Hi, we need a standard-size digital RC servo for the big model maker we supply. They put one in the steering of their ready-to-run cars and boats and on the control surfaces of their planes, about 100,000 a year. They reopen the price every autumn, so I want it to cost us no more than $6.50, assembled and tested.

At 7.4 V it has to stall at 0.59 N m (6 kg on a 10 mm arm), turn 60 degrees in 0.13 s with no load, and hold 0.15 N m for as long as the driver likes. The supply can be anything from 6 to 7.4 V. The usual 1 to 2 ms pulse should give about 100 degrees, but some of their radios can be programmed wider, so leave at least 160 degrees between hard stops. They complain about sloppy steering: no more than 1 degree of play at the horn, please. Keep it under 55 g with its lead, and under 46 mm from the underside to the top of the output spline. It lives in dust and grit, but it needn't be waterproof.

It must drop into the trays they already have: a 41.2 x 20.7 mm cut-out in plate up to 3 mm thick, with four screws at 49 x 10 mm in the usual rubber grommets, which need 4.5 mm holes. Their horns take a 25-tooth spline, 5.9 mm across, and a 2.6 mm self-tapping screw. Give the lead 250 mm of free length and the common three-way receiver plug, 2.54 mm pitch for 0.64 mm square pins. Their repair bench wants to change a stripped gear with just a screwdriver, no soldering.

## Design

**One small motor and a narrow choice of ratio**

A stall of 0.59 N m is 59 N on the rod of a 10 mm horn. Sixty degrees in 0.13 s is 77 rpm. The price points to a three-pole brushed motor rather than a coreless or brushless one. A 16 x 18 mm can gives 4.7 mN m at stall and 16,000 rpm free.

Four gear stages at 90% each pass 66%, and the lead and bridge lose about 5%. The torque therefore needs at least 0.59 / (0.0047 x 0.66 x 0.95) = 200:1. The speed allows at most 16,000 / 77 = 208:1. The train is 202:1.

Holding 0.15 N m takes about 1.1 mN m at the motor and 0.36 A. In a 6 ohm winding that is 0.8 W of heat. A full stall draws 1.23 A and makes 9 W, so it must be brief.

**Four stages folded over the motor**

Three stages would need 5.9:1 each. With a 9-tooth pinion and the 0.6 module that the last stage needs, its wheel would be about 32 mm across and hang over the tray's sides. Four stages with an axis each, in a row, also fail: the centres alone add up to 39.65 mm, before the output wheel's 8.3 mm radius, in a 41.2 mm cut-out.

So the train folds back and forth between two fixed pins. The first and third gears share a long pin, 11.2 mm from the output. The second gear turns on a short pin almost directly over the motor. The potentiometer sits under the output, beside the motor.

The board, motor, deck, gears and bearing stack up to 37 mm, and the spline ends at 41.5 mm. With the same gears, a motor longer than 22.5 mm would break the 46 mm limit.

The short pin has to stand where the motor's pinion turns. A hood on the deck bridges the pinion and carries the pin, and the second gear is a bell over that hood. The hood is cut off 0.125 mm short of the first wheel, which can then drop straight onto its pin.

**Teeth that grow toward the horn**

| Stage | Teeth | Module | Force at stall |
|---|---|---|---|
| 1 | 10:53 | 0.3 | 3 N |
| 2 | 9:45 | 0.35 | 12 N |
| 3 | 9:29 | 0.5 | 38 N |
| 4 | 11:26 | 0.6 | 75 N |

The last force is 0.59 N m on a working radius of 7.87 mm. Face widths grow from 1.0 to 4.7 mm.

Cut metal gears would be stronger, but each needs turning and hobbing. At 100,000 a year moulded gears serve the price better, so only the motor pinion is metal. It is brass, because just 0.5 mm of wall is left round its pressed-on shaft.

The first gear is acetal, which runs well at 3,000 rpm. Its small pinion sees an estimated 59 MPa at stall, against about 65 MPa for the material. The second gear sees about 81 MPa, so it is glass-filled PBT. The third and output gears see up to 83 MPa and are glass-filled nylon, good for about 110 MPa when moist. These root stresses are estimates to be tested. Heat and repeated stalls lower the limits, and the acetal has only about a tenth in hand: its warm and fatigue strength must be worked out, or PBT used there too.

At stall the long pin carries 75 N and 38 N on the same side. Taken as simply supported over 10.2 mm, it bends with 200 N mm, or 610 MPa in a 1.5 mm pin. Mild steel would yield. Standard hardened needle rollers are cheap and strong enough.

**The horn's side pull**

One 6 x 10 x 3 mm ball bearing sits right under the spline, where the rod loads the gear most: 59 N x 14.5 / 8.5 = 101 N from the rod. A second bearing below would cost more and would have to fit round the potentiometer's shaft. Instead the output gear runs on a plain 5.6 mm boss on the deck.

That boss takes up to 114 N: 72 N from the teeth and 42 N from the rod. Over 5.6 x 2.35 mm this is 9 MPa. The boss has 0.09 mm of play and the potentiometer's shaft 0.12 mm. But the gear tilts about its bearing, so the shaft's bush would see 0.09 x 14.2 / 8.5 = 0.15 mm: the shaft can take load first. The boss needs a closer fit, tolerances included.

**Reading the angle, and stopping**

The potentiometer turns with the output gear itself, so play in the train lies inside the control loop. Four small ribs grip its flatted shaft by 0.08 mm and leave no slack there. A spring strap and two screws clamp the potentiometer under the deck.

A lug on the output gear meets ribs in the top case at 95° either way, well inside the potentiometer's 270°. At stall the lug sees 0.59 N m / 5.9 mm = 100 N on 5 mm², or 20 MPa.

**Three shells, moulded without slides**

Gears go in from above, and the motor and potentiometer from below. A middle case with a fixed deck holds the foot of every axis in one part. A two-part box would need the deck as a loose piece.

An aluminium middle case would cool the motor better, but it costs more to make and finish. All three shells are 30% glass-filled nylon. Side walls are mostly 1.1 to 1.5 mm, and draft lets each mould open straight.

The tabs are 2.5 mm thick. The rod's 59 N acts 15.2 mm above their undersides and puts about 45 N on each mounting screw, or 21 MPa at the tab's root.

Four 2 x 30 mm screws run from the cover through the middle case and reach 7.2 mm into the top case, where they form their own threads. Stepped joints with 0.8 mm lips help keep grit out.

**Board and lead**

The board lies across the motor's lower end. Solder on the motor's two tags holds one end. At the other, a foam pad presses it up against two ribs. It carries the controller, a 3.3 V regulator and an H-bridge. A 0.05 ohm shunt, to show the motor's current and drop 0.06 V at stall, isn't in the model yet. Three short wires go up to the potentiometer, and none of them moves in use.

The lead comes bought with its plug. It leaves through a rubber grommet only 4 mm above the underside, so the servo can tilt into its tray lead first.

**Putting it together, and changing a gear**

1. Press the pins into the middle case.
2. Fit the potentiometer, its strap and two screws.
3. Press the pinion on the motor and glue the motor into its sleeve. A peg in the deck lets it in one way only.
4. Drop in the greased first, second, output and third gears.
5. Press the bearing into the top case and fit that.
6. Thread the lead through the grommet, solder it and the potentiometer wires to the board, set the grommet, and solder the board to the motor.
7. Fit the pad, cover and four screws, then test.

For a repair, four screws free the top case. The bearing leaves with it, and the gears lift out.

**Check against the brief**

- Stall torque: 0.59 N m by calculation, with nothing to spare if a stage passes less than 90%; to be tested.
- Speed: 0.126 s at full free speed. Gear drag and the start from rest have only 0.004 s, so a miss is likely; the run-up must be worked out and tested, and a stronger motor may be needed.
- Holding 0.15 N m: to be tested, because the plastic case keeps heat in. The winding's temperature at 0.8 W must be worked out first.
- 6 to 7.4 V: the board is meant for it; to be tested. At 6 V, torque falls to about 0.48 N m.
- Travel: met, 190° between stops against 160°. The 100° for 1 to 2 ms is left to the firmware, which has still to be added; to be tested.
- Play: missed. The teeth give 0.4°, and the running fits about 1.4° more, 1.8° in all before tolerances. Tighter moulded fits could bind. To reach 1° the fits and any error in the spacing of the axes may together give only 0.6°, so the gear bores, the deck boss and the pins' holes must be cut to size and place after moulding; their play has to be worked out, and the cutting adds cost. Hunting must be judged on the first servos.
- Mass: met, 46 g against 55 g.
- Height: met, 41.5 mm against 46 mm.
- Tray: the case is 40.9 x 20.2 mm at its fullest, or 41.0 mm long over its end label, so it fits the cut-out, and the holes match. Tilting it in past the grommet is to be tested. A 6 mm plate would need a cut-out about 41.8 mm long.
- Horn spline, horn screw and plug: met, with 25 teeth at 5.9 mm, a 2.2 mm pilot hole and 2.54 mm pitch.
- Lead: met, about 280 mm free against 250 mm.
- Dust: to be tested. It isn't waterproof.
- Gear change: met for the four moulded gears, with four screws and no soldering. The brass pinion stays on the glued and soldered motor, but the wheel it drives would strip first: at stall the pinion's teeth see an estimated 23 MPa and the wheel's 31 MPa, where brass bears over 100 MPa and acetal about 65. A worn-out pinion still means a new servo.
- $6.50: not costed; parts, assembly and test must be priced before release. The moulded gears and case, the brushed motor and the single ball bearing serve it.

There is no slip clutch, so a hard blow on the horn goes straight into the teeth. That stays open: we still have to ask the model maker whether a servo saver protects them. A long stall at 1.23 A can overheat the motor, so the shunt and firmware must be added, to read the current and cut it back to the 0.36 A holding current. How soon has to be found by test before release, and full torque lasts only that long.

I haven't yet put the closer fits and spacing into the model that follows, and they hold up its release.

design.py (build123d, millimetres) builds the pieces and their assembly, and ends with product, the parts list, where each made piece names the folder of its shop programs. Its other words: bodies: what moves as one, the first standing still; joins: how the copies of a body hold; joints: a tree, each at 0 in the pose drawn; stops: copies that meet at the end of a range; couples: gears, screws, belts and cables; cables: drawn only; order: each copy with the way it comes from, and how far; show: about six seconds of the product at work; yearly: how many are made in a year; spec: the ratings, loads, sizes and flows of such a product; drives: what moves each axis; tolerances: datums, sizes and fits that matter, by piece. Part 1 of 2:

FILE: design.py
"""Standard-size digital RC servo: three moulded case parts, four spur stages, motor, potentiometer and control board."""
from collections import namedtuple
from math import acos, cos, degrees, pi, radians, sin, tan

from build123d import *


# ---- Case. Y runs along it, with the lead at +Y; the three parts share one datum, the middle of the underside
CASE_L, CASE_W, CASE_H = 40.7, 20.0, 37.0
CORNER_R, BLEND_R, EDGE_R = 0.8, 0.25, 0.15
DRAFT, DEEP_DRAFT, TOP_DRAFT = 1.0, 0.5, 2.0
COVER_Z, SEAM_Z = 4.5, 24.5  # the two joints
SWELL = 0.1  # the middle case is this much fuller a side at its open end
TOP_WALL, ROOF_WALL, MID_WALL, COVER_WALL, FLOOR = 1.1, 1.2, 1.3, 1.5, 1.0
LIP_H, SKIRT_T, TRAY_WALL, RIM_T, LIP_PLAY = 0.8, 0.7, 1.4, 0.85, 0.06  # stepped joints
LEAD_IN, LIP_GAP = 0.3, 0.3

ROOF_Z, ROOF_Y, ROOF_FALL, ROOF_R = 36.5, -2.5, 9.5, 20.0  # flat as far as ROOF_Y, then a ramp down to the motor end
BACK_Z, BACK_LEAN = 31.5, 15.0  # the wall at the lead end leans in from here
PLATE_W, PLATE_Y = 17.8, 18.9  # raised plate round the output
WAVE = ((7.4, -0.35), (4.1, 0.95), (1.1, -0.1), (0, -0.45))  # half of its front edge: foot, crest, trough
GROOVE = 0.8
PLATFORM_Z, PLATFORM_W, CREASE_Y = 36.7, 17.4, -14.0  # label platform
NOSE = ((33.5, 17.9, -17.6, -19.0), (35.2, 17.6, -16.1, -17.1), (PLATFORM_Z, PLATFORM_W, CREASE_Y, CREASE_Y - 0.1))  # z, width, y of corners and tip
NOSE_Z = NOSE[0][0]
BOSS_Z, BOSS_FOOT_D, BOSS_TOP_D, BOSS_STEP, BOSS_HOLE_D = 37.9, 12.4, 10.8, 0.15, 6.3

# Standard servo mount: four holes at 49 x 10 for rubber grommets
TAB_Z, TAB_T, TAB_W, TAB_SPAN, TAB_R = 26.3, 2.5, 17.4, 55.2, 0.8
MOUNT_L, MOUNT_W, MOUNT_D, MOUNT_SLOT = 49.0, 10.0, 4.5, 2.4
TAB_RIB_W, TAB_RIB_L, TAB_RIB_ROOT, TAB_RIB_TIP = 1.8, 3.6, 1.1, 0.5

COVER_LEAN, COVER_CHAMFER = 7.0, 1.3
SCREW_X, SCREW_Y, SCREW_D, SCREW_L = 7.6, 17.9, 2.0, 30.0
SCREW_SEAT_Z, SCREW_HEAD_D, SCREW_HEAD_H = 1.7, 3.8, 1.66
SCREW_HOLE_D, PILOT_D, POST_R, NOTCH_R = 2.3, 1.7, 2.1, 2.15
FRONT_PILOT_Z, BACK_PILOT_Z = 32.6, 34.2
RIB_T, INSIDE_R = 1.0, 0.4

# ---- Gear train, 202:1
# shift: the pinion's profile shift; the wheel's teeth fill the rest of the pitch, less the backlash; the tips are diameters
Stage = namedtuple("Stage", "module pinion wheel centres angle shift backlash pinion_tip wheel_tip")
STAGE_1 = Stage(0.3, 10, 53, 9.45, 20.0, 0.4, 0.06, 3.84, 16.25)
STAGE_2 = Stage(0.35, 9, 45, 9.5, 20.0, 0.45, 0.06, 4.15, 16.2)
STAGE_3 = Stage(0.5, 9, 29, STAGE_2.centres, 22.5, 0.25, 0.04, 5.75, 15.2)
STAGE_4 = Stage(0.6, 11, 26, 11.2, 20.0, 0.1, 0.03, 8.1, 16.6)
# At stall the meshes carry 3, 12, 38 and 75 N. With the root's notch, pinion and wheel then see 23 and 31, 59 and 81, 70 and 78, 76 and 83 MPa:
# acetal bears 65, moist PA6-GF30 110 and PBT-GF30 130, so a stall must be brief. Lost motion at the output is 1.8 degrees
TIP_CLEARANCE = 0.25  # modules
FACE_1, FACE_2, FACE_3, FACE_4 = 1.0, 1.5, 3.25, 4.7
WHEEL_GAP, END_PLAY, SHUT_IN_PLAY = 0.25, 0.05, 0.15  # between wheels, under each hub, and over the hubs and pins
OUT_Y = 10.15
MID_Y = OUT_Y - STAGE_4.centres
SECOND_Y = MID_Y - STAGE_2.centres
MOTOR_Y = MID_Y - STAGE_1.centres

BOARD_Z, BOARD_T, BOARD_L, BOARD_W = 2.5, 0.8, 35.2, 16.4
MOTOR_D, MOTOR_L, MOTOR_CAP, MOTOR_EDGE_R, MOTOR_SHAFT_D = 16.0, 18.0, 2.0, 1.2, 1.5  # the can leaves room for the long pin's socket beside it
MOTOR_BOSS_D, MOTOR_BOSS_H, MOTOR_TAIL_D, MOTOR_TAIL_H = 5.0, 0.9, 4.0, 0.8
PEG_X, PEG_D, PEG_H, PEG_PLAY = 5.2, 1.5, 1.0, 0.1  # enters the one hole in the can's front, over the plus tag, so the motor fits one way only
TAG_X, TAG_W, TAG_T, TAG_L, TAG_HOLE_D = 5.5, 1.2, 0.3, 1.7, 1.5  # the motor's solder tags
PAD_W, PAD_L, PAD_T, PAD_R, PAD_Y, PAD_SEAT_Z = 7.0, 3.0, 2.0, 0.5, 15.9, 1.1  # foam, squeezed 30% under the board's free end
DECK_T, GLUE_GAP, SLEEVE_CHAMFER = 1.0, 0.2, 0.7
BOARD_TOP = BOARD_Z + BOARD_T
DECK_Z = BOARD_TOP + MOTOR_L
DECK_TOP = DECK_Z + DECK_T
GEAR_1_Z = DECK_TOP + WHEEL_GAP
GEAR_2_Z = GEAR_1_Z + FACE_1 + WHEEL_GAP
OUT_Z = GEAR_2_Z + FACE_2 + WHEEL_GAP  # underside of the output gear and of the third gear
WHEEL_3_Z = OUT_Z + FACE_4 + WHEEL_GAP
HUB_TOP = WHEEL_3_Z + FACE_3
BEARING_Z = HUB_TOP + WHEEL_GAP
PINION_Z, PINION_L, PINION_BORE = GEAR_1_Z - 0.1, 2.0, MOTOR_SHAFT_D
KNURL_D, KNURL_DEPTH, KNURL_RIDGES = 1.56, 0.1, 8  # sharp ridges over a tenth of the bore: they sink in at half the pressure that would stretch the pinion

PIN_D, LONG_PIN_L, SHORT_PIN_L, PIN_TOP, PIN_CHAMFER = 1.5, 15.8, 9.8, 35.6, 0.15  # needle rollers to DIN 5402
PIN_BOSS_D, SOCKET_FLOOR = 3.6, 0.9
PIN_GRIP, GEAR_PLAY = 0.01, 0.04  # the pins are pressed into the middle case and a push fit in the top case; the gears run on them
RUN_PLAY = 0.02  # of the motor's shaft in its bushes, and of its boss in the deck
SLIP_PLAY = 0.04  # of the output gear in its ball bearing
BORE_BAND, SEAT_BAND, JOURNAL_BAND = [-0.031, 0.031], [-0.04, 0.04], [-0.05, 0.05]  # held by mould pins that are ground after first shots
AXIS_ZONE = 0.125  # of the gears' axes, whose mould pins are set after first shots
BEARING_BORE, BEARING_D, BEARING_W, BEARING_RING = 6.0, 10.0, 3.0, 0.6  # MR106ZZ
CRUSH_RIBS, CRUSH_W, CRUSH, CRUSH_RELIEF = 6, 0.5, 0.04, 0.12  # ribs that take up the tolerance of press fits
HOOD_D, HOOD_Z, HOOD_T, HOOD_TOP = 6.7, PINION_Z + PINION_L + WHEEL_GAP, 1.0, 28.1  # bridge over the motor pinion
HOOD_Y = MID_Y - STAGE_1.wheel_tip / 2 - 0.125  # it ends short of the first wheel, which drops straight past it
BELL_D, BELL_BORE, BELL_T, BELL_DEPTH = 9.0, 7.3, 1.0, HOOD_TOP + END_PLAY - GEAR_2_Z  # second gear
DISH_D, DISH_DEPTH, GATE_3_R, GATE_PAD_D = 10.6, 1.2, 3.8, 1.4  # third gear; the long pin's upper boss reaches into its dish
GATES, GATE_1_R, GATE_2_R, GATE_POCKET_D, GATE_FLOOR_D = 3, 3.5, 5.6, 2.0, 1.4  # sunk gates of the first two gears
GATE_1_DEPTH, GATE_2_DEPTH = 0.3, 0.5  # the second gear's gate marks pass over the first wheel's teeth
JOURNAL_D, JOURNAL_L, JOURNAL_PLAY = 5.6, 3.0, 0.09  # deck boss that takes the output gear's side load and thrust
JOURNAL_TOP = OUT_Z + JOURNAL_L - END_PLAY
NECK_D, CORE_IN_D, CORE_OUT_D, CORE_DEPTH = 6.5, 8.2, 11.2, 3.2  # output gear
LUG_W, LUG_R, LUG_H, STOP_T, TRAVEL = 2.4, 6.8, 3.0, 2.2, 95.0  # end stops
# Standard 25-tooth servo spline, with a hole for a 2.6 self-tapping horn screw
SPLINE_TEETH, SPLINE_D, SPLINE_ROOT_D, SPLINE_L, SPLINE_TOP, SPLINE_CHAMFER = 25, 5.9, 5.3, 4.0, 41.5, 0.15
HORN_HOLE_D, HORN_HOLE_L = 2.2, 8.0

POT_W, POT_H, POT_BUSH_D, POT_BUSH_L, POT_SEAT_D, POT_Z = 9.5, 4.5, 4.0, 2.0, 6.6, DECK_Z - 1.0
POT_SHAFT_D, POT_SHAFT_L, POT_FLAT, POT_FLAT_L, POT_TAG_PITCH, POT_TAG_DROP = 3.0, 11.0, 2.2, 4.0, 2.5, 1.5
POT_PLAY, POT_END_PLAY = 0.12, 0.2  # its shaft is looser than the journal round it, which takes the side load
POT_ROTOR_D, POT_ROTOR_T = 7.0, 1.0  # the wiper's carrier, which keeps the shaft in the housing
POT_SOCKET_L, POT_GRIP, POT_RIB_R = 3.3, 0.08, 0.4  # the output gear slides on by hand, and clears the shaft's end
POT_SCREW_X, POT_SCREW_L, POT_POST_D, POT_RIB_Y = 6.6, 5.0, 3.5, 3.6
STRAP_L, STRAP_W, STRAP_T, STRAP_R, STRAP_HOLE_D = 16.8, 4.4, 0.4, 1.5, 2.2
STRAP_FLEX = 0.1  # the screws draw its ends down this far, onto the posts, and it clamps the potentiometer with about 125 N
POT_BACK_Z = POT_Z - POT_H
SLEEVE_Z, SLEEVE_WALL, SLEEVE_Y = 9.0, 1.1, -5.0
HOLD_DOWN_X, HOLD_DOWN_Y, HOLD_DOWN_L = 7.0, OUT_Y + POT_RIB_Y, 1.2

# ---- Lead, grommet, plug and labels
WIRE_D, POT_WIRE_D = 1.1, 0.7
GROMMET_W, GROMMET_H, FLANGE_RIM, FLANGE_T, BOOT_L, BOOT_TAPER = 5.6, 2.6, 0.6, 0.8, 3.5, 2.0
GROMMET_SQUEEZE, GROMMET_GRIP, NOTCH_DRAFT = 0.15, 0.1, 3.0  # a side in its notch (16% of the rubber), and on the lead
LEAD_Z, GROMMET_NECK = 4.0, COVER_WALL  # low enough for the servo to tilt into a 41.2 x 20.7 cut-out
END_Y = CASE_L / 2 + SWELL
LEAD_PADS = ((2.4, 13.2), (0, 13.2), (-2.4, 13.2))  # ground, supply, pulse
POT_PADS = ((-2.6, 9.0), (-0.6, 9.0), (1.4, 9.0))  # 3.3 V, wiper, ground
# Universal (JR) receiver plug: three ways at 2.54 for 0.64 square pins
PLUG_L, PLUG_W, PLUG_T, PLUG_PITCH, PLUG_KEY = 13.5, 7.6, 2.5, 2.54, 0.5
COLLAR_L, COLLAR_T, COLLAR_W = 3.8, 3.4, 7.9
WINDOW_X, WINDOW_L, TONGUE_L, TONGUE_W = 5.6, 1.4, 3.6, 1.3
CONTACT_W, CONTACT_L = 1.5, 11.0
PLUG_X, PLUG_Y, PLUG_HEADING, PLUG_ROLL = -28.4, 31.0, 188.0, 54.0
LABEL_T, LABEL_MARGIN = 0.1, 0.2  # the top label lies flush in a recess
TOP_LABEL_W, TOP_LABEL_L, TOP_LABEL_R, TOP_LABEL_Y = 15.9, 10.8, 0.9, -7.8
END_LABEL_W, END_LABEL_H, END_LABEL_R, END_LABEL_Z = 10.2, 7.0, 0.3, 8.4

ON_PLANE = (Align.CENTER, Align.CENTER, Align.MIN)
UNDER_PLANE = (Align.CENTER, Align.CENTER, Align.MAX)
UP, DOWN = [0, 0, 1], [0, 0, -1]
SCREW_PLACES = [(i * SCREW_X, j * SCREW_Y) for j in (-1, 1) for i in (-1, 1)]


def level(z):
    return Plane.XY.offset(z)


def slope(angle):
    return tan(radians(angle))


def footprint(z, inset=0.0):
    """The case's plan at height z, drawn in by inset on every side."""
    with BuildSketch(level(z)) as plan:
        RectangleRounded(CASE_W - 2 * inset, CASE_L - 2 * inset, max(CORNER_R - inset, 0.4))
    return plan.sketch


def joint_plan(z, inset, clear=0.0):
    """The plan of a lip or its rebate, which stops at the four screw posts."""
    with BuildSketch(level(z)) as plan:
        add(footprint(0, inset))
        with Locations(*SCREW_PLACES):
            Rectangle(2 * (POST_R + clear), 2 * (POST_R + clear), mode=Mode.SUBTRACT)
    return plan.sketch


def lip(z, inset):
    """The solid from which a lip is hollowed, with a lead-in round its top."""
    with BuildPart() as block:
        loft([footprint(z, inset), footprint(z + LIP_H / 2, inset), footprint(z + LIP_H, inset + LEAD_IN)], ruled=True)
        extrude(joint_plan(z, 0, LIP_GAP), LIP_H, mode=Mode.INTERSECT)
    return block.part


def roof_profile(inset=0.0):
    """The top case from the side: leaning back wall, flat roof, ramp down to the motor end."""
    top, reach, knee = ROOF_Z - inset, CASE_L / 2 + 2, ROOF_Y + inset * slope(ROOF_FALL / 2)
    back = CASE_L / 2 - inset / cos(radians(BACK_LEAN))
    with BuildSketch(Plane.YZ) as side:
        Polygon((-reach, top - (reach + knee) * slope(ROOF_FALL)), (-reach, DECK_Z), (back + (BACK_Z - DECK_Z) * slope(BACK_LEAN), DECK_Z),
                (back - (top - BACK_Z) * slope(BACK_LEAN), top), (knee, top), align=None)
        fillet(side.vertices().sort_by_distance((knee, top, 0))[0], ROOF_R - inset)
    return side.sketch


def roof_edges(solid):
    """The edges round the faces that look up."""
    roof = [face for face in solid.faces() if face.normal_at().Z > 0.9]
    return [edge for face in roof for edge in face.edges() if abs(edge.center().X) > 1 or abs(edge.center().Y) > CASE_L / 4]


def wave_plan(z, width, back_y, shift=0.0):
    """The plan between the wave, moved along the case by shift, and a straight edge at back_y."""
    foot, crest, trough, dip = [(x, y + shift) for x, y in WAVE]
    with BuildSketch(level(z)) as plan:
        with BuildLine():
            Polyline((0, back_y), (width / 2, back_y), (width / 2, foot[1]), foot)
            ThreePointArc(foot, crest, trough)
            TangentArc(dip, trough, tangent=(1, 0))
            mirror(about=Plane.YZ)
        make_face()
    return plan.sketch


def platform_plan(z, width, side_y, tip_y):
    """A section of the label platform, with its rounded nose."""
    with BuildSketch(level(z)) as plan:
        with BuildLine():
            Polyline((-width / 2, side_y), (-width / 2, 2), (width / 2, 2), (width / 2, side_y))
            ThreePointArc((width / 2, side_y), (0, tip_y), (-width / 2, side_y))
        make_face()
    return plan.sketch


def gear_plan(z, stage, wheel, facing):
    """Involute teeth joined by one full radius at the root. A pinion points a tooth, and a wheel a gap, toward the angle facing."""
    def involute(angle):
        return tan(angle) - angle

    def polar(r, angle):
        return r * cos(angle), r * sin(angle)

    all_teeth, cutting = stage.pinion + stage.wheel, radians(stage.angle)
    working = acos(stage.module * all_teeth / 2 * cos(cutting) / stage.centres)
    teeth, tip_d, mate_d = (stage.wheel, stage.wheel_tip, stage.pinion_tip) if wheel else (stage.pinion, stage.pinion_tip, stage.wheel_tip)
    step, base_r, tip_r = 2 * pi / teeth, stage.module * teeth / 2 * cos(cutting), tip_d / 2
    root_r = stage.centres - mate_d / 2 - TIP_CLEARANCE * stage.module
    on_pitch = (pi / 2 + 2 * stage.shift * tan(cutting)) / stage.pinion + involute(cutting) - involute(working)
    if wheel:
        on_pitch = (pi - stage.pinion * on_pitch - stage.backlash * all_teeth / (2 * stage.centres)) / stage.wheel

    def roll(r):
        return acos(min(base_r / r, 1))

    def half_angle(r):
        return on_pitch + involute(working) - involute(roll(r))

    def root_bottom(r):
        """How deep the radius reaches that is tangent to both flanks at r."""
        half_gap = step / 2 - half_angle(r)
        return r * cos(half_gap) - r * sin(half_gap) * tan(pi / 4 - (half_gap + roll(r)) / 2)

    form_r = min((root_r + stage.module * k / 500 for k in range(500)), key=lambda r: abs(root_bottom(r) - root_r))
    start_r = max(base_r, form_r)
    radii = [start_r + (tip_r - start_r) * (k / 4) ** 1.5 for k in range(5)]
    edges = []
    for k in range(teeth):
        middle = radians(facing) + step * (k + wheel / 2)
        for side in (-1, 1):
            edges.append(Edge.make_spline([Vector(polar(r, middle + side * half_angle(r))) for r in radii]))
            if form_r < base_r:
                edges.append(Edge.make_line(*[polar(r, middle + side * half_angle(r)) for r in (form_r, base_r)]))
        edges.append(Edge.make_three_point_arc(*[polar(tip_r, middle + side * half_angle(tip_r)) for side in (-1, 0, 1)]))
        edges.append(Edge.make_three_point_arc(polar(form_r, middle + half_angle(form_r)), polar(root_r, middle + step / 2),
                                               polar(form_r, middle + step - half_angle(form_r))))
    with BuildSketch(level(z)) as plan:
        make_face(edges)
    return plan.sketch


def serration(z, teeth, tip_d, root_d):
    """Straight V teeth with small lands, one of them toward +Y."""
    tooth = [(root_d, -0.42), (tip_d, -0.12), (tip_d, 0.12), (root_d, 0.42)]  # diameter, share of a pitch
    corners = [(d / 2, 2 * pi * (k + share) / teeth) for k in range(teeth) for d, share in tooth]
    with BuildSketch(level(z)) as plan:
        Polygon(*[(-r * sin(a), r * cos(a)) for r, a in corners], align=None)
    return plan.sketch


def turned(*points):
    """Half a section through the Z axis, as (radius, height) points."""
    with BuildSketch(Plane.XZ) as half:
        with BuildLine():
            Polyline(*points, close=True)
        make_face()
    return half.sketch


def bore(diameter, mouth, end, lead_in=LEAD_IN):
    """Half the section of a hole from its chamfered mouth to its end."""
    r, way = diameter / 2, 1 if end > mouth else -1
    return turned((0, mouth), (r + lead_in, mouth), (r, mouth + way * lead_in), (r, end), (0, end))


def ribbed_seat(z, rib_d, relief_d):
    """The plan of a round seat that touches only on narrow crush ribs, one of them toward +Y."""
    step, half_rib = 360 / CRUSH_RIBS, degrees(CRUSH_W / rib_d)

    def polar(diameter, angle):
        return Vector(0, diameter / 2).rotate(Axis.Z, angle)

    edges = []
    for k in range(CRUSH_RIBS):
        edges.append(Edge.make_three_point_arc(*[polar(rib_d, k * step + side * half_rib) for side in (-1, 0, 1)]))
        edges.append(Edge.make_three_point_arc(polar(rib_d, k * step + half_rib), polar(relief_d, (k + 0.5) * step), polar(rib_d, (k + 1) * step - half_rib)))
    with BuildSketch(level(z)) as plan:
        make_face(edges)
    return plan.sketch


def running_bore(foot, top):
    """Half the section of a gear's bore, with a lead-in for its pin."""
    return bore(PIN_D + GEAR_PLAY, foot, top, PIN_CHAMFER)


def hub(foot, top, diameter, root_r):
    """Half the section of a drafted hub with a rounded root."""
    r = diameter / 2 + (top - foot - root_r) * slope(DRAFT)
    with BuildSketch(Plane.XZ) as half:
        with BuildLine():
            Polyline((r + root_r, foot), (0, foot), (0, top), (diameter / 2, top), (r, foot + root_r))
            RadiusArc((r + root_r, foot), (r, foot + root_r), root_r)
        make_face()
    return half.sketch


def about(y, section, x=0.0):
    """The solid of a half section, on the upright axis at x, y."""
    return Solid.revolve(section.face(), 360, Axis.Z).moved(Location((x, y)))


def top_case_room():
    """The gear chamber with its bearing pocket, pin sockets, stops and screw pilots."""
    with BuildPart() as room:
        with BuildSketch(level(SEAM_Z)):
            Rectangle(CASE_W - 2 * TOP_WALL, CASE_L - 2 * TOP_WALL)
        extrude(amount=ROOF_Z - SEAM_Z, taper=1.5 * DRAFT)
        extrude(roof_profile(ROOF_WALL), CASE_W, both=True, mode=Mode.INTERSECT)
        fillet(roof_edges(room.part), INSIDE_R)
        with BuildSketch(Plane.YZ):  # coring under the label platform and its nose
            ceiling = ROOF_Z - ROOF_WALL
            Polygon((CREASE_Y - 3.2, ceiling - 2.6), (0, ceiling - 2.6), (0, ceiling), (CREASE_Y + 0.2, ceiling), align=None)
        extrude(amount=PLATFORM_W / 2 - ROOF_WALL, both=True)
        extrude(joint_plan(SEAM_Z, SKIRT_T), LIP_H + 0.1)  # rebate for the middle case's lip
        with Locations(*[(x, y, SEAM_Z) for x, y in SCREW_PLACES]):
            Cone(POST_R, POST_R + (ROOF_Z - SEAM_Z) * slope(DRAFT), ROOF_Z - SEAM_Z, align=ON_PLANE, mode=Mode.SUBTRACT)
        with Locations((0, OUT_Y, BEARING_Z)):
            Cylinder(BOSS_FOOT_D / 2, BEARING_W, align=ON_PLANE, mode=Mode.SUBTRACT)
        pin_bosses = [(0, MID_Y, HUB_TOP - DISH_DEPTH + SHUT_IN_PLAY), (0, SECOND_Y, HUB_TOP + SHUT_IN_PLAY)]
        with Locations(*pin_bosses):
            Cone(PIN_BOSS_D / 2 - 0.1, PIN_BOSS_D / 2 + 0.2, BEARING_W, align=ON_PLANE, mode=Mode.SUBTRACT)
        with BuildSketch(level(WHEEL_3_Z)):  # two stops for the output gear's lug
            for side in (-1, 1):
                with Locations(Location((0, OUT_Y), side * TRAVEL)):
                    with Locations((-side * (LUG_W + STOP_T) / 2, BEARING_D / 2)):
                        Rectangle(STOP_T, CASE_W / 2, align=(Align.CENTER, Align.MIN))
        extrude(amount=ROOF_Z - WHEEL_3_Z, taper=-DEEP_DRAFT, mode=Mode.SUBTRACT)
        seat_z = BEARING_Z + BEARING_W
        extrude(Pos(0, OUT_Y) * ribbed_seat(BEARING_Z, BEARING_D - CRUSH, BEARING_D + CRUSH_RELIEF), BEARING_W, dir=(0, 0, 1))
        with Locations((0, OUT_Y, BEARING_Z)):
            Cone(BEARING_D / 2 + LEAD_IN, BEARING_D / 2 - LEAD_IN, 2 * LEAD_IN, align=ON_PLANE)
        with Locations((0, OUT_Y, seat_z)):
            Cylinder(BEARING_D / 2 - BEARING_RING, 0.15, align=ON_PLANE)  # relief for the inner ring
            Cylinder(BOSS_HOLE_D / 2, BOSS_Z - seat_z, align=ON_PLANE)
        for _, y, mouth_z in pin_bosses:
            add(about(y, bore(PIN_D, mouth_z, PIN_TOP + SHUT_IN_PLAY)))
        for x, y in SCREW_PLACES:
            tip_z = BACK_PILOT_Z if y > 0 else FRONT_PILOT_Z
            tip_r = PILOT_D / 2 - (tip_z - SEAM_Z) * slope(DEEP_DRAFT)
            add(about(y, turned((0, SEAM_Z), (PILOT_D / 2 + LEAD_IN, SEAM_Z), (PILOT_D / 2, SEAM_Z + LEAD_IN), (tip_r, tip_z), (0, tip_z)), x))
    return room.part


def make_top_case():
    room, tab_top = top_case_room(), TAB_Z + TAB_T
    with BuildPart() as platform:
        loft([platform_plan(*section) for section in NOSE])
        fillet([e for e in platform.edges() if abs(e.center().X) > PLATFORM_W / 2 - 0.1 and NOSE_Z + 0.1 < e.center().Z and e.center().Y < 0], BLEND_R)
        extrude(wave_plan(NOSE_Z, CASE_W, PLATE_Y, -GROOVE), CASE_H - NOSE_Z, dir=(0, 0, 1), mode=Mode.SUBTRACT)
    with BuildPart() as plate:
        extrude(wave_plan(ROOF_Z, PLATE_W, PLATE_Y), CASE_H - ROOF_Z, dir=(0, 0, 1))
        fillet([e for e in plate.edges().filter_by(Axis.Z) if abs(e.center().X) > PLATE_W / 2 - 0.1], 2 * BLEND_R)
        chamfer(plate.edges().group_by(Axis.Z)[-1], BOSS_STEP)
    with BuildPart() as tab_rib:
        with BuildSketch(level(tab_top)):
            SlotOverall(CASE_L + 2 * TAB_RIB_L, TAB_RIB_W, rotation=90)
        extrude(amount=TAB_RIB_ROOT + 1, taper=3)
        with BuildSketch(Plane.YZ):
            tip_y, root_y = CASE_L / 2 + TAB_RIB_L + 0.1, CASE_L / 2 - 0.5
            Polygon((-tip_y, tab_top), (tip_y, tab_top), (tip_y, tab_top + TAB_RIB_TIP), (root_y, tab_top + TAB_RIB_ROOT),
                    (-root_y, tab_top + TAB_RIB_ROOT), (-tip_y, tab_top + TAB_RIB_TIP), align=None)
        extrude(amount=TAB_RIB_W, both=True, mode=Mode.INTERSECT)
        fillet([e for e in tab_rib.edges() if e.bounding_box().min.Z > tab_top + 0.1 and (abs(e.center().X) > 0.1 or e.geom_type != GeomType.LINE)], EDGE_R)
    with BuildPart() as tabs:
        with BuildSketch(level(TAB_Z)):
            RectangleRounded(TAB_W, TAB_SPAN, TAB_R)
            with GridLocations(MOUNT_W, MOUNT_L, 2, 2):
                Circle(MOUNT_D / 2, mode=Mode.SUBTRACT)
            with GridLocations(MOUNT_W, TAB_SPAN, 2, 2):
                Rectangle(MOUNT_SLOT, TAB_SPAN - MOUNT_L, mode=Mode.SUBTRACT)
        extrude(amount=TAB_T, taper=DRAFT)
        fillet(tabs.edges().group_by(Axis.Z)[-1], EDGE_R)
        with BuildSketch(Plane.YZ):  # blends each tab into its end wall
            wall_y = CASE_L / 2 - (TAB_T + 2 * BLEND_R) * slope(TOP_DRAFT)
            with Locations((0, tab_top)):
                Rectangle(2 * (wall_y + BLEND_R), BLEND_R, align=(Align.CENTER, Align.MIN))
            with Locations((0, tab_top + BLEND_R)):
                with GridLocations(2 * (wall_y + BLEND_R), 0, 2, 1):
                    Circle(BLEND_R, mode=Mode.SUBTRACT)
        extrude(amount=TAB_W / 2 - 2 * EDGE_R, both=True)
    with BuildPart() as case:
        extrude(footprint(TAB_Z), CASE_H - TAB_Z, taper=TOP_DRAFT)
        extrude(roof_profile(), CASE_W, both=True, mode=Mode.INTERSECT)
        fillet(roof_edges(case.part), BLEND_R)
        extrude(footprint(SEAM_Z), TAB_Z - SEAM_Z)
        add([platform.part, plate.part])
        step_z = BOSS_Z - BOSS_STEP
        add(about(OUT_Y, turned((0, CASE_H), (BOSS_FOOT_D / 2, CASE_H), (BOSS_TOP_D / 2, step_z), (BOSS_TOP_D / 2 - 2 * BOSS_STEP, step_z),
                                (BOSS_TOP_D / 2 - 2.5 * BOSS_STEP, BOSS_Z), (0, BOSS_Z))))
        with BuildSketch(level(PLATFORM_Z)):
            with Locations((0, TOP_LABEL_Y)):
                RectangleRounded(TOP_LABEL_W + 2 * LABEL_MARGIN, TOP_LABEL_L + 2 * LABEL_MARGIN, TOP_LABEL_R + LABEL_MARGIN)
        extrude(amount=-LABEL_T, mode=Mode.SUBTRACT)
        add(tabs.part)
        add(tab_rib.part)
        add(room, mode=Mode.SUBTRACT)
    return case.part


def lead_notch(way):
    """The half of the grommet's notch that lies above (1) or below (-1) the cover's joint."""
    with BuildPart() as notch:
        with BuildSketch(level(COVER_Z)):
            with Locations((0, END_Y)):
                Rectangle(GROMMET_W, 2 * (MID_WALL + 1))
        extrude(amount=LEAD_Z + way * GROMMET_H / 2 - COVER_Z, taper=NOTCH_DRAFT)
    return notch.part


def hold_down_rib(side):
    """A rib on the side wall whose stub stands on the board's edge. The cover's lip ends short of it, so the cover fits one way only."""
    with BuildPart() as rib:
        with BuildSketch(level(COVER_Z)):
            with Locations((side * (HOLD_DOWN_X + CASE_W / 2 - RIM_T / 2) / 2, HOLD_DOWN_Y)):
                Rectangle(CASE_W / 2 - RIM_T / 2 - HOLD_DOWN_X, RIB_T)
        extrude(amount=DECK_Z - COVER_Z, taper=-DEEP_DRAFT)
        with BuildSketch(level(COVER_Z)):
            with Locations((side * (HOLD_DOWN_X + HOLD_DOWN_L / 2), HOLD_DOWN_Y)):
                Rectangle(HOLD_DOWN_L, RIB_T)
        extrude(amount=BOARD_TOP - COVER_Z, taper=3 * DRAFT)
    return rib.part


def potentiometer_seat():
    """A ring to seat on, two posts for the strap, and four ribs that grip the potentiometer's sides."""
    foot, reach = POT_BACK_Z + STRAP_FLEX, CASE_W - MID_WALL
    with BuildPart() as seat:
        with BuildSketch(level(foot)):
            with Locations((0, OUT_Y)):
                with GridLocations(0, 2 * POT_RIB_Y, 1, 2):
                    Rectangle(reach, RIB_T)
                with GridLocations(2 * POT_SCREW_X, 0, 2, 1):
                    Circle(POT_POST_D / 2)
                with GridLocations(POT_SCREW_X + reach / 2, 0, 2, 1):
                    Rectangle(reach / 2 - POT_SCREW_X, POT_POST_D)
        extrude(amount=DECK_Z - foot, taper=-DEEP_DRAFT)
        with BuildSketch(Plane.XZ.offset(-OUT_Y)):
            side = [(POT_W / 2 + LEAD_IN, foot), (POT_W / 2 + CRUSH / 2, foot + 2 * LEAD_IN), ((POT_W - CRUSH) / 2, POT_Z), ((POT_W - CRUSH) / 2, DECK_Z)]
            Polygon(*side, *[(-x, z) for x, z in reversed(side)], align=None)
        extrude(amount=POT_W, both=True, mode=Mode.SUBTRACT)
        with Locations((0, OUT_Y, POT_Z)):
            Cone(POT_SEAT_D / 2, POT_SEAT_D / 2 + 0.1, DECK_Z - POT_Z, align=ON_PLANE)
    return seat.part


def middle_case_room():
    """The chambers under the deck: motor sleeve, potentiometer seat, screw holes and grommet notch."""
    depth, bore_r, seat = DECK_Z - COVER_Z, (MOTOR_D + GLUE_GAP) / 2, potentiometer_seat()
    ribs, notch = [hold_down_rib(side) for side in (-1, 1)], lead_notch(1)
    with BuildPart() as room:
        with BuildSketch(level(COVER_Z)):
            Rectangle(CASE_W + 2 * (SWELL - MID_WALL), CASE_L + 2 * (SWELL - MID_WALL))
        extrude(amount=depth, taper=DEEP_DRAFT)
        fillet(roof_edges(room.part), INSIDE_R)
        with BuildSketch(level(COVER_Z)):  # rebate for the cover's lip, which ends at the hold-down ribs
            add(joint_plan(0, RIM_T - SWELL))
            with Locations((0, HOLD_DOWN_Y)):
                Rectangle(CASE_W, CASE_L / 2, align=(Align.CENTER, Align.MIN), mode=Mode.SUBTRACT)
        extrude(amount=LIP_H + 0.1, taper=DRAFT)
        with Locations(*[(x, y, COVER_Z) for x, y in SCREW_PLACES]):
            Cone(POST_R, POST_R + depth * slope(DEEP_DRAFT), depth, align=ON_PLANE, mode=Mode.SUBTRACT)
        with BuildSketch(level(SLEEVE_Z)):  # motor sleeve
            with Locations((0, SLEEVE_Y)):
                Rectangle(CASE_W, CASE_L / 2, align=(Align.CENTER, Align.MAX))
            with Locations((0, MOTOR_Y)):
                Circle(bore_r + SLEEVE_WALL)
        extrude(amount=DECK_Z - SLEEVE_Z, taper=-DRAFT, mode=Mode.SUBTRACT)
        boss_z = PIN_TOP - LONG_PIN_L - SOCKET_FLOOR
        with Locations((0, MID_Y, boss_z)):  # boss round the long pin's socket
            Cone(PIN_BOSS_D / 2, PIN_BOSS_D / 2 + 0.1, DECK_Z - boss_z, align=ON_PLANE, mode=Mode.SUBTRACT)
        mouth_r = bore_r + (DECK_Z - SLEEVE_Z) * slope(DEEP_DRAFT)
        add(about(MOTOR_Y, turned((0, SLEEVE_Z), (mouth_r, SLEEVE_Z), (bore_r, DECK_Z - SLEEVE_CHAMFER),
                                  (bore_r - SLEEVE_CHAMFER, DECK_Z), (0, DECK_Z))))
        pilot_r = (MOTOR_BOSS_D + RUN_PLAY) / 2
        add(about(MOTOR_Y, turned((0, DECK_Z), (pilot_r + LEAD_IN, DECK_Z), (pilot_r, DECK_Z + LEAD_IN), (pilot_r, DECK_TOP),
                                  (pilot_r - 0.1, HOOD_Z), (0, HOOD_Z))))
        peg_z = DECK_Z - PEG_H
        add(about(MOTOR_Y, turned((0, peg_z), (PEG_D / 2 - LEAD_IN, peg_z), (PEG_D / 2, peg_z + LEAD_IN), (PEG_D / 2, DECK_Z), (0, DECK_Z)), PEG_X),
            mode=Mode.SUBTRACT)
        add([seat, *ribs], mode=Mode.SUBTRACT)
        mouth_z, tip_z = POT_BACK_Z + STRAP_FLEX, POT_BACK_Z + POT_SCREW_L + 0.3
        for side in (-1, 1):
            add(about(OUT_Y, turned((0, mouth_z), (PILOT_D / 2 + 0.15, mouth_z), (PILOT_D / 2, mouth_z + LEAD_IN), (PILOT_D / 2 - 0.05, tip_z), (0, tip_z)),
                      side * POT_SCREW_X))
        bush_top, shaft_r = POT_Z + POT_BUSH_L + SHUT_IN_PLAY, POT_SHAFT_D / 2 + WHEEL_GAP
        extrude(Pos(0, OUT_Y) * ribbed_seat(POT_Z, POT_BUSH_D - CRUSH, POT_BUSH_D + CRUSH_RELIEF), bush_top - POT_Z, dir=(0, 0, 1))
        add(about(OUT_Y, turned((0, POT_Z), (POT_BUSH_D / 2 + LEAD_IN, POT_Z), (shaft_r + 0.1, POT_Z + 2 * LEAD_IN), (shaft_r, JOURNAL_TOP), (0, JOURNAL_TOP))))
        half = (SEAM_Z - COVER_Z) / 2
        with Locations(*[(x, y, COVER_Z) for x, y in SCREW_PLACES]):
            Cone(SCREW_HOLE_D / 2 + half * slope(DEEP_DRAFT), SCREW_HOLE_D / 2, half, align=ON_PLANE)
        add(notch)
    return room.part


def make_middle_case():
    room, half = middle_case_room(), (SEAM_Z - COVER_Z) / 2
    top_lip, ribs = lip(SEAM_Z, SKIRT_T + LIP_PLAY), [hold_down_rib(side) for side in (-1, 1)]
    with BuildPart() as hood:  # carries the short pin, and is open toward the first gear
        with Locations((0, SECOND_Y, DECK_TOP)):
            Cylinder(HOOD_D / 2, HOOD_Z + HOOD_T - DECK_TOP, align=ON_PLANE)
        with Locations((0, SECOND_Y, HOOD_Z)):
            Cone(PIN_BOSS_D / 2 + 0.06, PIN_BOSS_D / 2, HOOD_TOP - HOOD_Z, align=ON_PLANE)
        split(bisect_by=Plane.XZ.offset(-HOOD_Y), keep=Keep.TOP)
    with BuildPart() as case:
        extrude(footprint(COVER_Z, -SWELL), SEAM_Z - COVER_Z, taper=DEEP_DRAFT)
        add(top_lip)  # locates the top case
        with BuildSketch(level(SEAM_Z + LIP_H)):  # tray for the first two wheels
            Rectangle(CASE_W - 2 * TRAY_WALL, CASE_L - 2 * TRAY_WALL)
            with Locations(*SCREW_PLACES):
                Circle(POST_R, mode=Mode.SUBTRACT)
        extrude(amount=DECK_TOP - SEAM_Z - LIP_H, taper=DEEP_DRAFT, mode=Mode.SUBTRACT)
        add(hood.part)
        add(about(OUT_Y, turned((0, DECK_TOP), (JOURNAL_D / 2 + 0.03, DECK_TOP), (JOURNAL_D / 2, OUT_Z), (JOURNAL_D / 2, JOURNAL_TOP - LEAD_IN),
                                (JOURNAL_D / 2 - LEAD_IN, JOURNAL_TOP), (0, JOURNAL_TOP))))
        with BuildSketch(level(DECK_TOP)):  # ribs that brace the boss
            with Locations((0, OUT_Y)):
                Rectangle(CASE_W - TRAY_WALL, RIB_T)
                Rectangle(RIB_T, (CASE_L - TRAY_WALL) / 2 - OUT_Y, align=(Align.CENTER, Align.MIN))
        extrude(amount=SEAM_Z - DECK_TOP)
        with Locations((0, MID_Y, DECK_TOP)):  # thrust pad under the first gear
            Cylinder(PIN_BOSS_D / 2, WHEEL_GAP - END_PLAY, align=ON_PLANE)
        add(about(MID_Y, bore(PIN_D - PIN_GRIP, GEAR_1_Z - END_PLAY, PIN_TOP - LONG_PIN_L, PIN_CHAMFER)), mode=Mode.SUBTRACT)
        add(about(SECOND_Y, bore(PIN_D - PIN_GRIP, HOOD_TOP, PIN_TOP - SHORT_PIN_L, PIN_CHAMFER)), mode=Mode.SUBTRACT)
        with Locations(*[(x, y, SEAM_Z) for x, y in SCREW_PLACES]):
            Cone(SCREW_HOLE_D / 2, SCREW_HOLE_D / 2 + half * slope(DEEP_DRAFT), half, align=UNDER_PLANE, mode=Mode.SUBTRACT)
        add(room, mode=Mode.SUBTRACT)
        add(ribs)
    return case.part


def bottom_cover_room():
    """The inside of the cover with its screw posts, pad seat, grommet notch and screw holes."""
    inner, notch = COVER_WALL - SWELL, lead_notch(-1)
    with BuildPart() as room:
        loft([footprint(FLOOR, inner + 0.8), footprint(FLOOR + 0.7, inner + 0.2), footprint(COVER_Z, inner)], ruled=True)
        extrude(footprint(COVER_Z, inner), LIP_H)
        with Locations((0, END_Y - GROMMET_NECK, COVER_Z)):  # flat for the grommet's inner flange
            Box(GROMMET_W + 2 * (FLANGE_RIM + 0.1), FLANGE_T, COVER_Z - LEAD_Z + GROMMET_H / 2 + FLANGE_RIM + 0.2, align=(Align.CENTER, Align.MAX, Align.MAX))
        add(notch)
        with Locations(*SCREW_PLACES):
            Cylinder(NOTCH_R + FLOOR, BOARD_Z, align=ON_PLANE, mode=Mode.SUBTRACT)  # walls round the screw heads
            Cone(POST_R + 0.1, POST_R, COVER_Z, align=ON_PLANE, mode=Mode.SUBTRACT)
        with Locations((0, PAD_Y)):
            Box(PAD_W, PAD_L, PAD_SEAT_Z, align=ON_PLANE, mode=Mode.SUBTRACT)
        with Locations(*[(x, y, SCREW_SEAT_Z) for x, y in SCREW_PLACES]):
            Cylinder(SCREW_HOLE_D / 2, COVER_Z - SCREW_SEAT_Z, align=ON_PLANE)
    return room.part


def make_bottom_cover():
    room, lean = bottom_cover_room(), (COVER_Z - COVER_CHAMFER) * slope(COVER_LEAN) - SWELL
    cover_lip = lip(COVER_Z, RIM_T - SWELL + LIP_PLAY)
    with BuildPart() as cover:
        add(cover_lip)  # it ends short of the hold-down ribs
        split(bisect_by=Plane.XZ.offset(RIB_T / 2 + LIP_GAP - HOLD_DOWN_Y), keep=Keep.TOP)
        loft([footprint(0, lean + COVER_CHAMFER), footprint(COVER_CHAMFER, lean), footprint(COVER_Z, -SWELL)], ruled=True)
        with BuildSketch():  # corner notches for the screw heads
            with GridLocations(2 * (SCREW_X + NOTCH_R), 2 * (SCREW_Y + NOTCH_R), 2, 2):
                RectangleRounded(4 * NOTCH_R, 4 * NOTCH_R, NOTCH_R)
        extrude(amount=SCREW_SEAT_Z, mode=Mode.SUBTRACT)
        add(room, mode=Mode.SUBTRACT)
    return cover.part


def make_motor_pinion():
    with BuildPart() as pinion:
        extrude(gear_plan(0, STAGE_1, False, 90), PINION_L, dir=(0, 0, 1))
        revolve(bore(PINION_BORE, 0, PINION_L, 0.1), mode=Mode.SUBTRACT)
    return pinion.part


def gate_pockets(radius, depth):
    """Hollows in a gear's underside that keep the gate marks clear of its neighbour."""
    with BuildPart() as pockets:
        with PolarLocations(radius, GATES, start_angle=90):
            Cone(GATE_POCKET_D / 2, GATE_FLOOR_D / 2, depth, align=ON_PLANE)
    return pockets.part


def make_first_gear():
    pockets = gate_pockets(GATE_1_R, GATE_1_DEPTH)
    with BuildPart() as gear:
        extrude(gear_plan(0, STAGE_1, True, -90), FACE_1, dir=(0, 0, 1))
        extrude(gear_plan(FACE_1, STAGE_2, False, -90), OUT_Z - END_PLAY - GEAR_1_Z - FACE_1, dir=(0, 0, 1))
        add(pockets, mode=Mode.SUBTRACT)
        revolve(running_bore(0, OUT_Z - GEAR_1_Z), mode=Mode.SUBTRACT)
    return gear.part


def bell_room():
    """The hollow of the second gear, which stands over the hood."""
    with BuildPart() as room:
        Cone(BELL_BORE / 2, BELL_BORE / 2 - 0.07, BELL_DEPTH, align=ON_PLANE)
        fillet(room.edges().sort_by(Axis.Z)[-1], INSIDE_R)
    return room.part


def make_second_gear():
    room, pockets, pinion_z = bell_room(), gate_pockets(GATE_2_R, GATE_2_DEPTH), BELL_DEPTH + BELL_T
    with BuildPart() as gear:
        extrude(gear_plan(0, STAGE_2, True, 90), FACE_2, dir=(0, 0, 1))
        revolve(hub(FACE_2, pinion_z, BELL_D, INSIDE_R - 0.1))
        extrude(gear_plan(pinion_z, STAGE_3, False, 90), HUB_TOP - GEAR_2_Z - pinion_z, dir=(0, 0, 1))
        add([room, pockets], mode=Mode.SUBTRACT)
        revolve(running_bore(BELL_DEPTH, HUB_TOP - GEAR_2_Z), mode=Mode.SUBTRACT)
    return gear.part


def make_third_gear():
    wheel_z, top = WHEEL_3_Z - OUT_Z, HUB_TOP - OUT_Z
    with BuildPart() as gear:
        extrude(gear_plan(0, STAGE_4, False, 90), wheel_z, dir=(0, 0, 1))
        extrude(gear_plan(wheel_z, STAGE_3, True, -90), FACE_3, dir=(0, 0, 1))
        with Locations((0, 0, top - DISH_DEPTH)):
            Cone(DISH_D / 2 - 0.3, DISH_D / 2, DISH_DEPTH, align=ON_PLANE, mode=Mode.SUBTRACT)
        fillet([e for e in gear.edges().filter_by(GeomType.CIRCLE) if abs(e.center().Z - top + DISH_DEPTH) < 0.01], INSIDE_R)
        with Locations((0, 0, top - DISH_DEPTH)):  # gate pads, which pass between the top case's bosses
            with PolarLocations(GATE_3_R, GATES, start_angle=90):
                Cone(GATE_PAD_D / 2 + 0.2, GATE_PAD_D / 2, DISH_DEPTH, align=ON_PLANE)
        revolve(running_bore(0, top), mode=Mode.SUBTRACT)
    return gear.part


def output_gear_room():
    """The hollows in the output gear's underside."""
    with BuildPart() as room:
        revolve(turned((CORE_IN_D / 2, 0), (CORE_OUT_D / 2, 0), (CORE_OUT_D / 2 - 0.15, CORE_DEPTH), (CORE_IN_D / 2 + 0.15, CORE_DEPTH)))
        fillet(room.edges().filter_by(GeomType.CIRCLE).group_by(Axis.Z)[-1], INSIDE_R)
        revolve(bore(JOURNAL_D + JOURNAL_PLAY, 0, JOURNAL_L))  # runs on the deck boss
        with BuildSketch(level(JOURNAL_L)):  # flatted socket; four round ribs turn the potentiometer without lost motion
            flat_y, stand_off = POT_FLAT - POT_SHAFT_D / 2, POT_RIB_R - POT_GRIP / 2
            Circle(POT_SHAFT_D / 2 + CRUSH_RELIEF)
            with Locations((0, flat_y + CRUSH_RELIEF)):
                Rectangle(2 * POT_SHAFT_D, POT_SHAFT_D, align=(Align.CENTER, Align.MIN), mode=Mode.SUBTRACT)
            with Locations((0, flat_y + stand_off)):
                with GridLocations(0.6 * POT_SHAFT_D, 0, 2, 1):
                    Circle(POT_RIB_R, mode=Mode.SUBTRACT)
            with PolarLocations(POT_SHAFT_D / 2 + stand_off, 2, start_angle=-135, angular_range=180):
                Circle(POT_RIB_R, mode=Mode.SUBTRACT)
        extrude(amount=POT_SOCKET_L)
    return room.part


def make_output_gear():
    room, shoulder, top = output_gear_room(), BEARING_Z - SHUT_IN_PLAY - OUT_Z, SPLINE_TOP - OUT_Z
    foot = top - SPLINE_L
    with BuildPart() as spline:
        extrude(serration(foot, SPLINE_TEETH, SPLINE_D, SPLINE_ROOT_D), SPLINE_L, taper=DEEP_DRAFT)
        tip_r = SPLINE_D / 2 - SPLINE_CHAMFER
        revolve(turned((tip_r, top), (tip_r + 1, top - 1), (tip_r + 1, top)), mode=Mode.SUBTRACT)
    with BuildPart() as gear:
        extrude(gear_plan(0, STAGE_4, True, -90), FACE_4, dir=(0, 0, 1))
        revolve(hub(FACE_4, shoulder, NECK_D, INSIDE_R))
        seat_r = (BEARING_BORE - SLIP_PLAY) / 2  # the bearing slides on
        revolve(turned((0, shoulder), (seat_r, shoulder), (seat_r, shoulder + BEARING_W), (SPLINE_D / 2 + 0.01, foot), (0, foot)))
        add(spline.part)
        with Locations((0, 0, FACE_4)):  # stop lug
            Box(LUG_W, LUG_R, LUG_H, align=(Align.CENTER, Align.MIN, Align.MIN))
        with Locations((0, 0, top)):
            Cone(HORN_HOLE_D / 2 - HORN_HOLE_L * slope(DEEP_DRAFT), HORN_HOLE_D / 2, HORN_HOLE_L, align=UNDER_PLANE, mode=Mode.SUBTRACT)
        add(room, mode=Mode.SUBTRACT)
    return gear.part


def make_grommet():
    """The origin lies in the case's end face; the lead leaves toward +Y."""
    flange_w, flange_h = GROMMET_W + 2 * FLANGE_RIM, GROMMET_H + 2 * FLANGE_RIM
    with BuildPart() as grommet:
        with BuildSketch(Plane.XZ):
            Rectangle(GROMMET_W + 2 * GROMMET_SQUEEZE, GROMMET_H + 2 * GROMMET_SQUEEZE)
        extrude(amount=GROMMET_NECK)
        with BuildSketch(Plane.XZ.offset(GROMMET_NECK), Plane.XZ.offset(-FLANGE_T)):
            RectangleRounded(flange_w, flange_h, 0.5)
        extrude(amount=FLANGE_T)
        with BuildSketch(Plane.XZ.offset(-FLANGE_T)):
            RectangleRounded(GROMMET_W + 0.2, GROMMET_H + 0.2, 0.6)
        extrude(amount=-BOOT_L, taper=BOOT_TAPER)
        with BuildSketch(Plane.XZ):
            SlotOverall(3 * WIRE_D - GROMMET_GRIP, WIRE_D - GROMMET_GRIP)
        extrude(amount=2 * BOOT_L, both=True, mode=Mode.SUBTRACT)
    return grommet.part


def make_control_board():
    with BuildPart() as board:
        with BuildSketch() as outline:
            Rectangle(BOARD_W, BOARD_L)
            with Locations(*SCREW_PLACES):
                Circle(NOTCH_R + FLOOR + 0.3, mode=Mode.SUBTRACT)
            with Locations((0, MOTOR_Y)):
                Circle(MOTOR_TAIL_D / 2 + 0.2, mode=Mode.SUBTRACT)
                with GridLocations(2 * TAG_X, 0, 2, 1):
                    Circle(TAG_HOLE_D / 2, mode=Mode.SUBTRACT)
        extrude(outline.sketch, BOARD_T)
    return board.part


def make_potentiometer_strap():
    with BuildPart() as strap:
        with BuildSketch():
            RectangleRounded(STRAP_L, STRAP_W, STRAP_R)
            with GridLocations(2 * POT_SCREW_X, 0, 2, 1):
                Circle(STRAP_HOLE_D / 2, mode=Mode.SUBTRACT)
        extrude(amount=STRAP_T)
    return strap.part


def make_board_pad():
    with BuildPart() as pad:
        with BuildSketch():
            RectangleRounded(PAD_W, PAD_L, PAD_R)
        extrude(amount=PAD_T)
    return pad.part


def make_label(width, length, radius):
    with BuildPart() as label:
        with BuildSketch():
            RectangleRounded(width, length, radius)
        extrude(amount=LABEL_T)
    return label.part


def make_top_label():
    return make_label(TOP_LABEL_W, TOP_LABEL_L, TOP_LABEL_R)


def make_end_label():
    return make_label(END_LABEL_W, END_LABEL_H, END_LABEL_R)


# ---- Bought parts
def make_motor():
    """The can's front lies on z = 0."""
    with BuildPart() as motor:
        Cylinder(MOTOR_D / 2, MOTOR_L - MOTOR_CAP, align=UNDER_PLANE)
        fillet(motor.edges().sort_by(Axis.Z)[-1], MOTOR_EDGE_R)
        with Locations((0, 0, MOTOR_CAP - MOTOR_L)):
            Cylinder(MOTOR_D / 2 - 0.1, MOTOR_CAP, align=UNDER_PLANE)
        Cylinder(MOTOR_BOSS_D / 2, MOTOR_BOSS_H, align=ON_PLANE)
        with Locations((0, 0, -MOTOR_L)):
            Cylinder(MOTOR_TAIL_D / 2, MOTOR_TAIL_H, align=UNDER_PLANE)
            with GridLocations(2 * TAG_X, 0, 2, 1):
                Box(TAG_T, TAG_W, TAG_L, align=UNDER_PLANE)
        Hole((MOTOR_SHAFT_D + RUN_PLAY) / 2)
        with Locations((PEG_X, 0)):
            Cylinder((PEG_D + PEG_PLAY) / 2, 2 * PEG_H, align=UNDER_PLANE, mode=Mode.SUBTRACT)
    return motor.part

def make_motor_shaft():
    """Its tail is flush with the end cap's boss, where an anvil backs it while the pinion is pressed on, flush with its tip."""
    knurl_z, tail_z = PINION_Z - DECK_Z, -MOTOR_L - MOTOR_TAIL_H
    with BuildPart() as shaft:
        with Locations((0, 0, tail_z)):
            Cylinder(MOTOR_SHAFT_D / 2, knurl_z + PINION_L - tail_z, align=ON_PLANE)
        chamfer(shaft.edges().filter_by(GeomType.CIRCLE), 0.1)
        with BuildSketch(level(knurl_z)):
            Circle((PINION_BORE + PIN_GRIP) / 2)  # the lands between the ridges centre the pinion
            with PolarLocations(MOTOR_SHAFT_D / 2 - KNURL_DEPTH, KNURL_RIDGES):
                RegularPolygon((KNURL_D - MOTOR_SHAFT_D) / 2 + KNURL_DEPTH, 4)
        extrude(amount=PINION_L - LEAD_IN)
        with BuildSketch(level(knurl_z)):  # the furrows from which the ridges are raised
            with PolarLocations(MOTOR_SHAFT_D / 2, KNURL_RIDGES, start_angle=180 / KNURL_RIDGES):
                RegularPolygon(KNURL_DEPTH, 4)
        extrude(amount=PINION_L - LEAD_IN, mode=Mode.SUBTRACT)
    return shaft.part


def make_potentiometer():
    """The face that seats under the deck lies on z = 0."""
    with BuildPart() as pot:
        with BuildSketch():
            RectangleRounded(POT_W, POT_W, 0.5)
        extrude(amount=-POT_H)
        Cylinder(POT_BUSH_D / 2, POT_BUSH_L, align=ON_PLANE)
        with Locations((0, POT_W / 2, 1 - POT_H)):
            with GridLocations(POT_TAG_PITCH, 0, 3, 1):
                Box(0.9, 0.3, 1 + POT_TAG_DROP, align=(Align.CENTER, Align.MIN, Align.MAX))
        with Locations((0, 0, -POT_H / 2 - POT_END_PLAY)):
            Cylinder((POT_SHAFT_D + POT_PLAY) / 2, POT_SHAFT_L, align=ON_PLANE, mode=Mode.SUBTRACT)
            Cylinder(POT_ROTOR_D / 2 + POT_END_PLAY, POT_ROTOR_T + 2 * POT_END_PLAY, align=ON_PLANE, mode=Mode.SUBTRACT)
    return pot.part


def make_potentiometer_shaft():
    with BuildPart() as shaft:
        with Locations((0, 0, -POT_H / 2)):
            Cylinder(POT_SHAFT_D / 2, POT_H / 2 + POT_SHAFT_L, align=ON_PLANE)
            Cylinder(POT_ROTOR_D / 2, POT_ROTOR_T, align=ON_PLANE)
        with Locations((0, POT_FLAT - POT_SHAFT_D / 2, POT_SHAFT_L)):
            Box(POT_SHAFT_D, POT_SHAFT_D, POT_FLAT_L, align=(Align.CENTER, Align.MIN, Align.MAX), mode=Mode.SUBTRACT)
        chamfer(shaft.edges().group_by(Axis.Z)[-1], LEAD_IN)
    return shaft.part


def make_pin(length):
    with BuildPart() as pin:
        Cylinder(PIN_D / 2, length, align=ON_PLANE)
        chamfer(pin.edges().filter_by(GeomType.CIRCLE), PIN_CHAMFER)
    return pin.part


def make_bearing_ring(inner_d, outer_d):
    with BuildPart() as ring:
        Cylinder(outer_d / 2, BEARING_W, align=ON_PLANE)
        Hole(inner_d / 2)
    return ring.part


def make_bearing_inner_ring():
    return make_bearing_ring(BEARING_BORE, BEARING_BORE + 2 * BEARING_RING)


def make_bearing_outer_ring():
    """With its balls and shields."""
    with BuildPart() as ring:
        race_r, shield_r = BEARING_D / 2 - BEARING_RING, BEARING_BORE / 2 + BEARING_RING + 0.03
        revolve(turned((race_r, 0), (BEARING_D / 2, 0), (BEARING_D / 2, BEARING_W), (race_r, BEARING_W), (race_r, BEARING_W - 0.2),
                       (shield_r, BEARING_W - 0.2), (shield_r, 0.2), (race_r, 0.2)))
    return ring.part


def make_screw(length):
    """Thread-forming pan head screw with a cross recess; the head bears on z = 0."""
    with BuildPart() as screw:
        Cylinder(SCREW_HEAD_D / 2, SCREW_HEAD_H, align=ON_PLANE)
        fillet(screw.edges().sort_by(Axis.Z)[-1], 0.8)
        point = 0.8 * SCREW_D
        revolve(turned((0, 0), (SCREW_D / 2, 0), (SCREW_D / 2, point - length), (SCREW_D / 2 - point / 2, -length), (0, -length)))
        with BuildSketch(level(SCREW_HEAD_H)):
            Rectangle(2.0, 0.5)
            Rectangle(0.5, 2.0)
        extrude(amount=-1.0, taper=8, mode=Mode.SUBTRACT)
    return screw.part


def make_plug_housing():
    """The wires enter at x = 0, the mouth faces +X and the latch windows +Z."""
    window_x = PLUG_L - WINDOW_X - WINDOW_L
    with BuildPart() as plug:
        Box(PLUG_L, PLUG_W, PLUG_T, align=(Align.MIN, Align.CENTER, Align.CENTER))
        chamfer(plug.edges().filter_by(Axis.X).group_by(Axis.Z)[0], PLUG_KEY)  # bevels that key it in its socket
        with Locations((0, 0, PLUG_T / 2)):
            Box(COLLAR_L, COLLAR_W, COLLAR_T, align=(Align.MIN, Align.CENTER, Align.MAX))
        with BuildSketch(level(PLUG_T / 2)):  # sunk field with three latch tongues
            with Locations((window_x + WINDOW_L, 0)):
                Rectangle(WINDOW_L + TONGUE_L, 2 * PLUG_W, align=(Align.MAX, Align.CENTER))
            with Locations((window_x, 0)):
                with GridLocations(0, PLUG_PITCH, 1, 3):
                    Rectangle(TONGUE_L, TONGUE_W, align=(Align.MAX, Align.CENTER), mode=Mode.SUBTRACT)
        extrude(amount=-0.4, mode=Mode.SUBTRACT)
        with GridLocations(0, PLUG_PITCH, 1, 3):
            Box(PLUG_L - 0.6, CONTACT_W, CONTACT_W, align=(Align.MIN, Align.CENTER, Align.CENTER), mode=Mode.SUBTRACT)
            with Locations((window_x, 0)):
                Box(WINDOW_L, CONTACT_W + 0.3, PLUG_T, align=(Align.MIN, Align.CENTER, Align.MIN), mode=Mode.SUBTRACT)
        with BuildSketch(Plane.YZ.offset(PLUG_L)):
            with GridLocations(PLUG_PITCH, 0, 3, 1):
                Rectangle(CONTACT_W, CONTACT_W)
        extrude(amount=-0.6, taper=25, mode=Mode.SUBTRACT)
    return plug.part


def make_plug_contact():
    """Crimp socket, with the shoulder that the housing's tongue latches behind."""
    start = PLUG_L - 0.6 - CONTACT_L
    with BuildPart() as contact:
        with Locations((start, 0)):
            Box(CONTACT_L, CONTACT_W, CONTACT_W, align=(Align.MIN, Align.CENTER, Align.CENTER))
        with Locations((PLUG_L - WINDOW_X - WINDOW_L / 2, 0, CONTACT_W / 2)):
            with GridLocations(0, CONTACT_W / 2, 1, 2):
                Cylinder(CONTACT_W / 4 - 0.02, WINDOW_L - 0.1, rotation=(0, 90, 0))
        with Locations((PLUG_L, 0)):
            Box(WINDOW_X, 0.64, 0.64, align=(Align.MAX, Align.CENTER, Align.CENTER), mode=Mode.SUBTRACT)
    return contact.part


# ---- Wiring
PLUG_Z = COLLAR_W / 2 * sin(radians(PLUG_ROLL)) + (COLLAR_T - PLUG_T / 2) * cos(radians(PLUG_ROLL))
PLUG_PLACE = Location((PLUG_X, PLUG_Y, PLUG_Z), PLUG_HEADING) * Rotation(-PLUG_ROLL, 0, 0)
ON_EDGE = 1.5 * WIRE_D
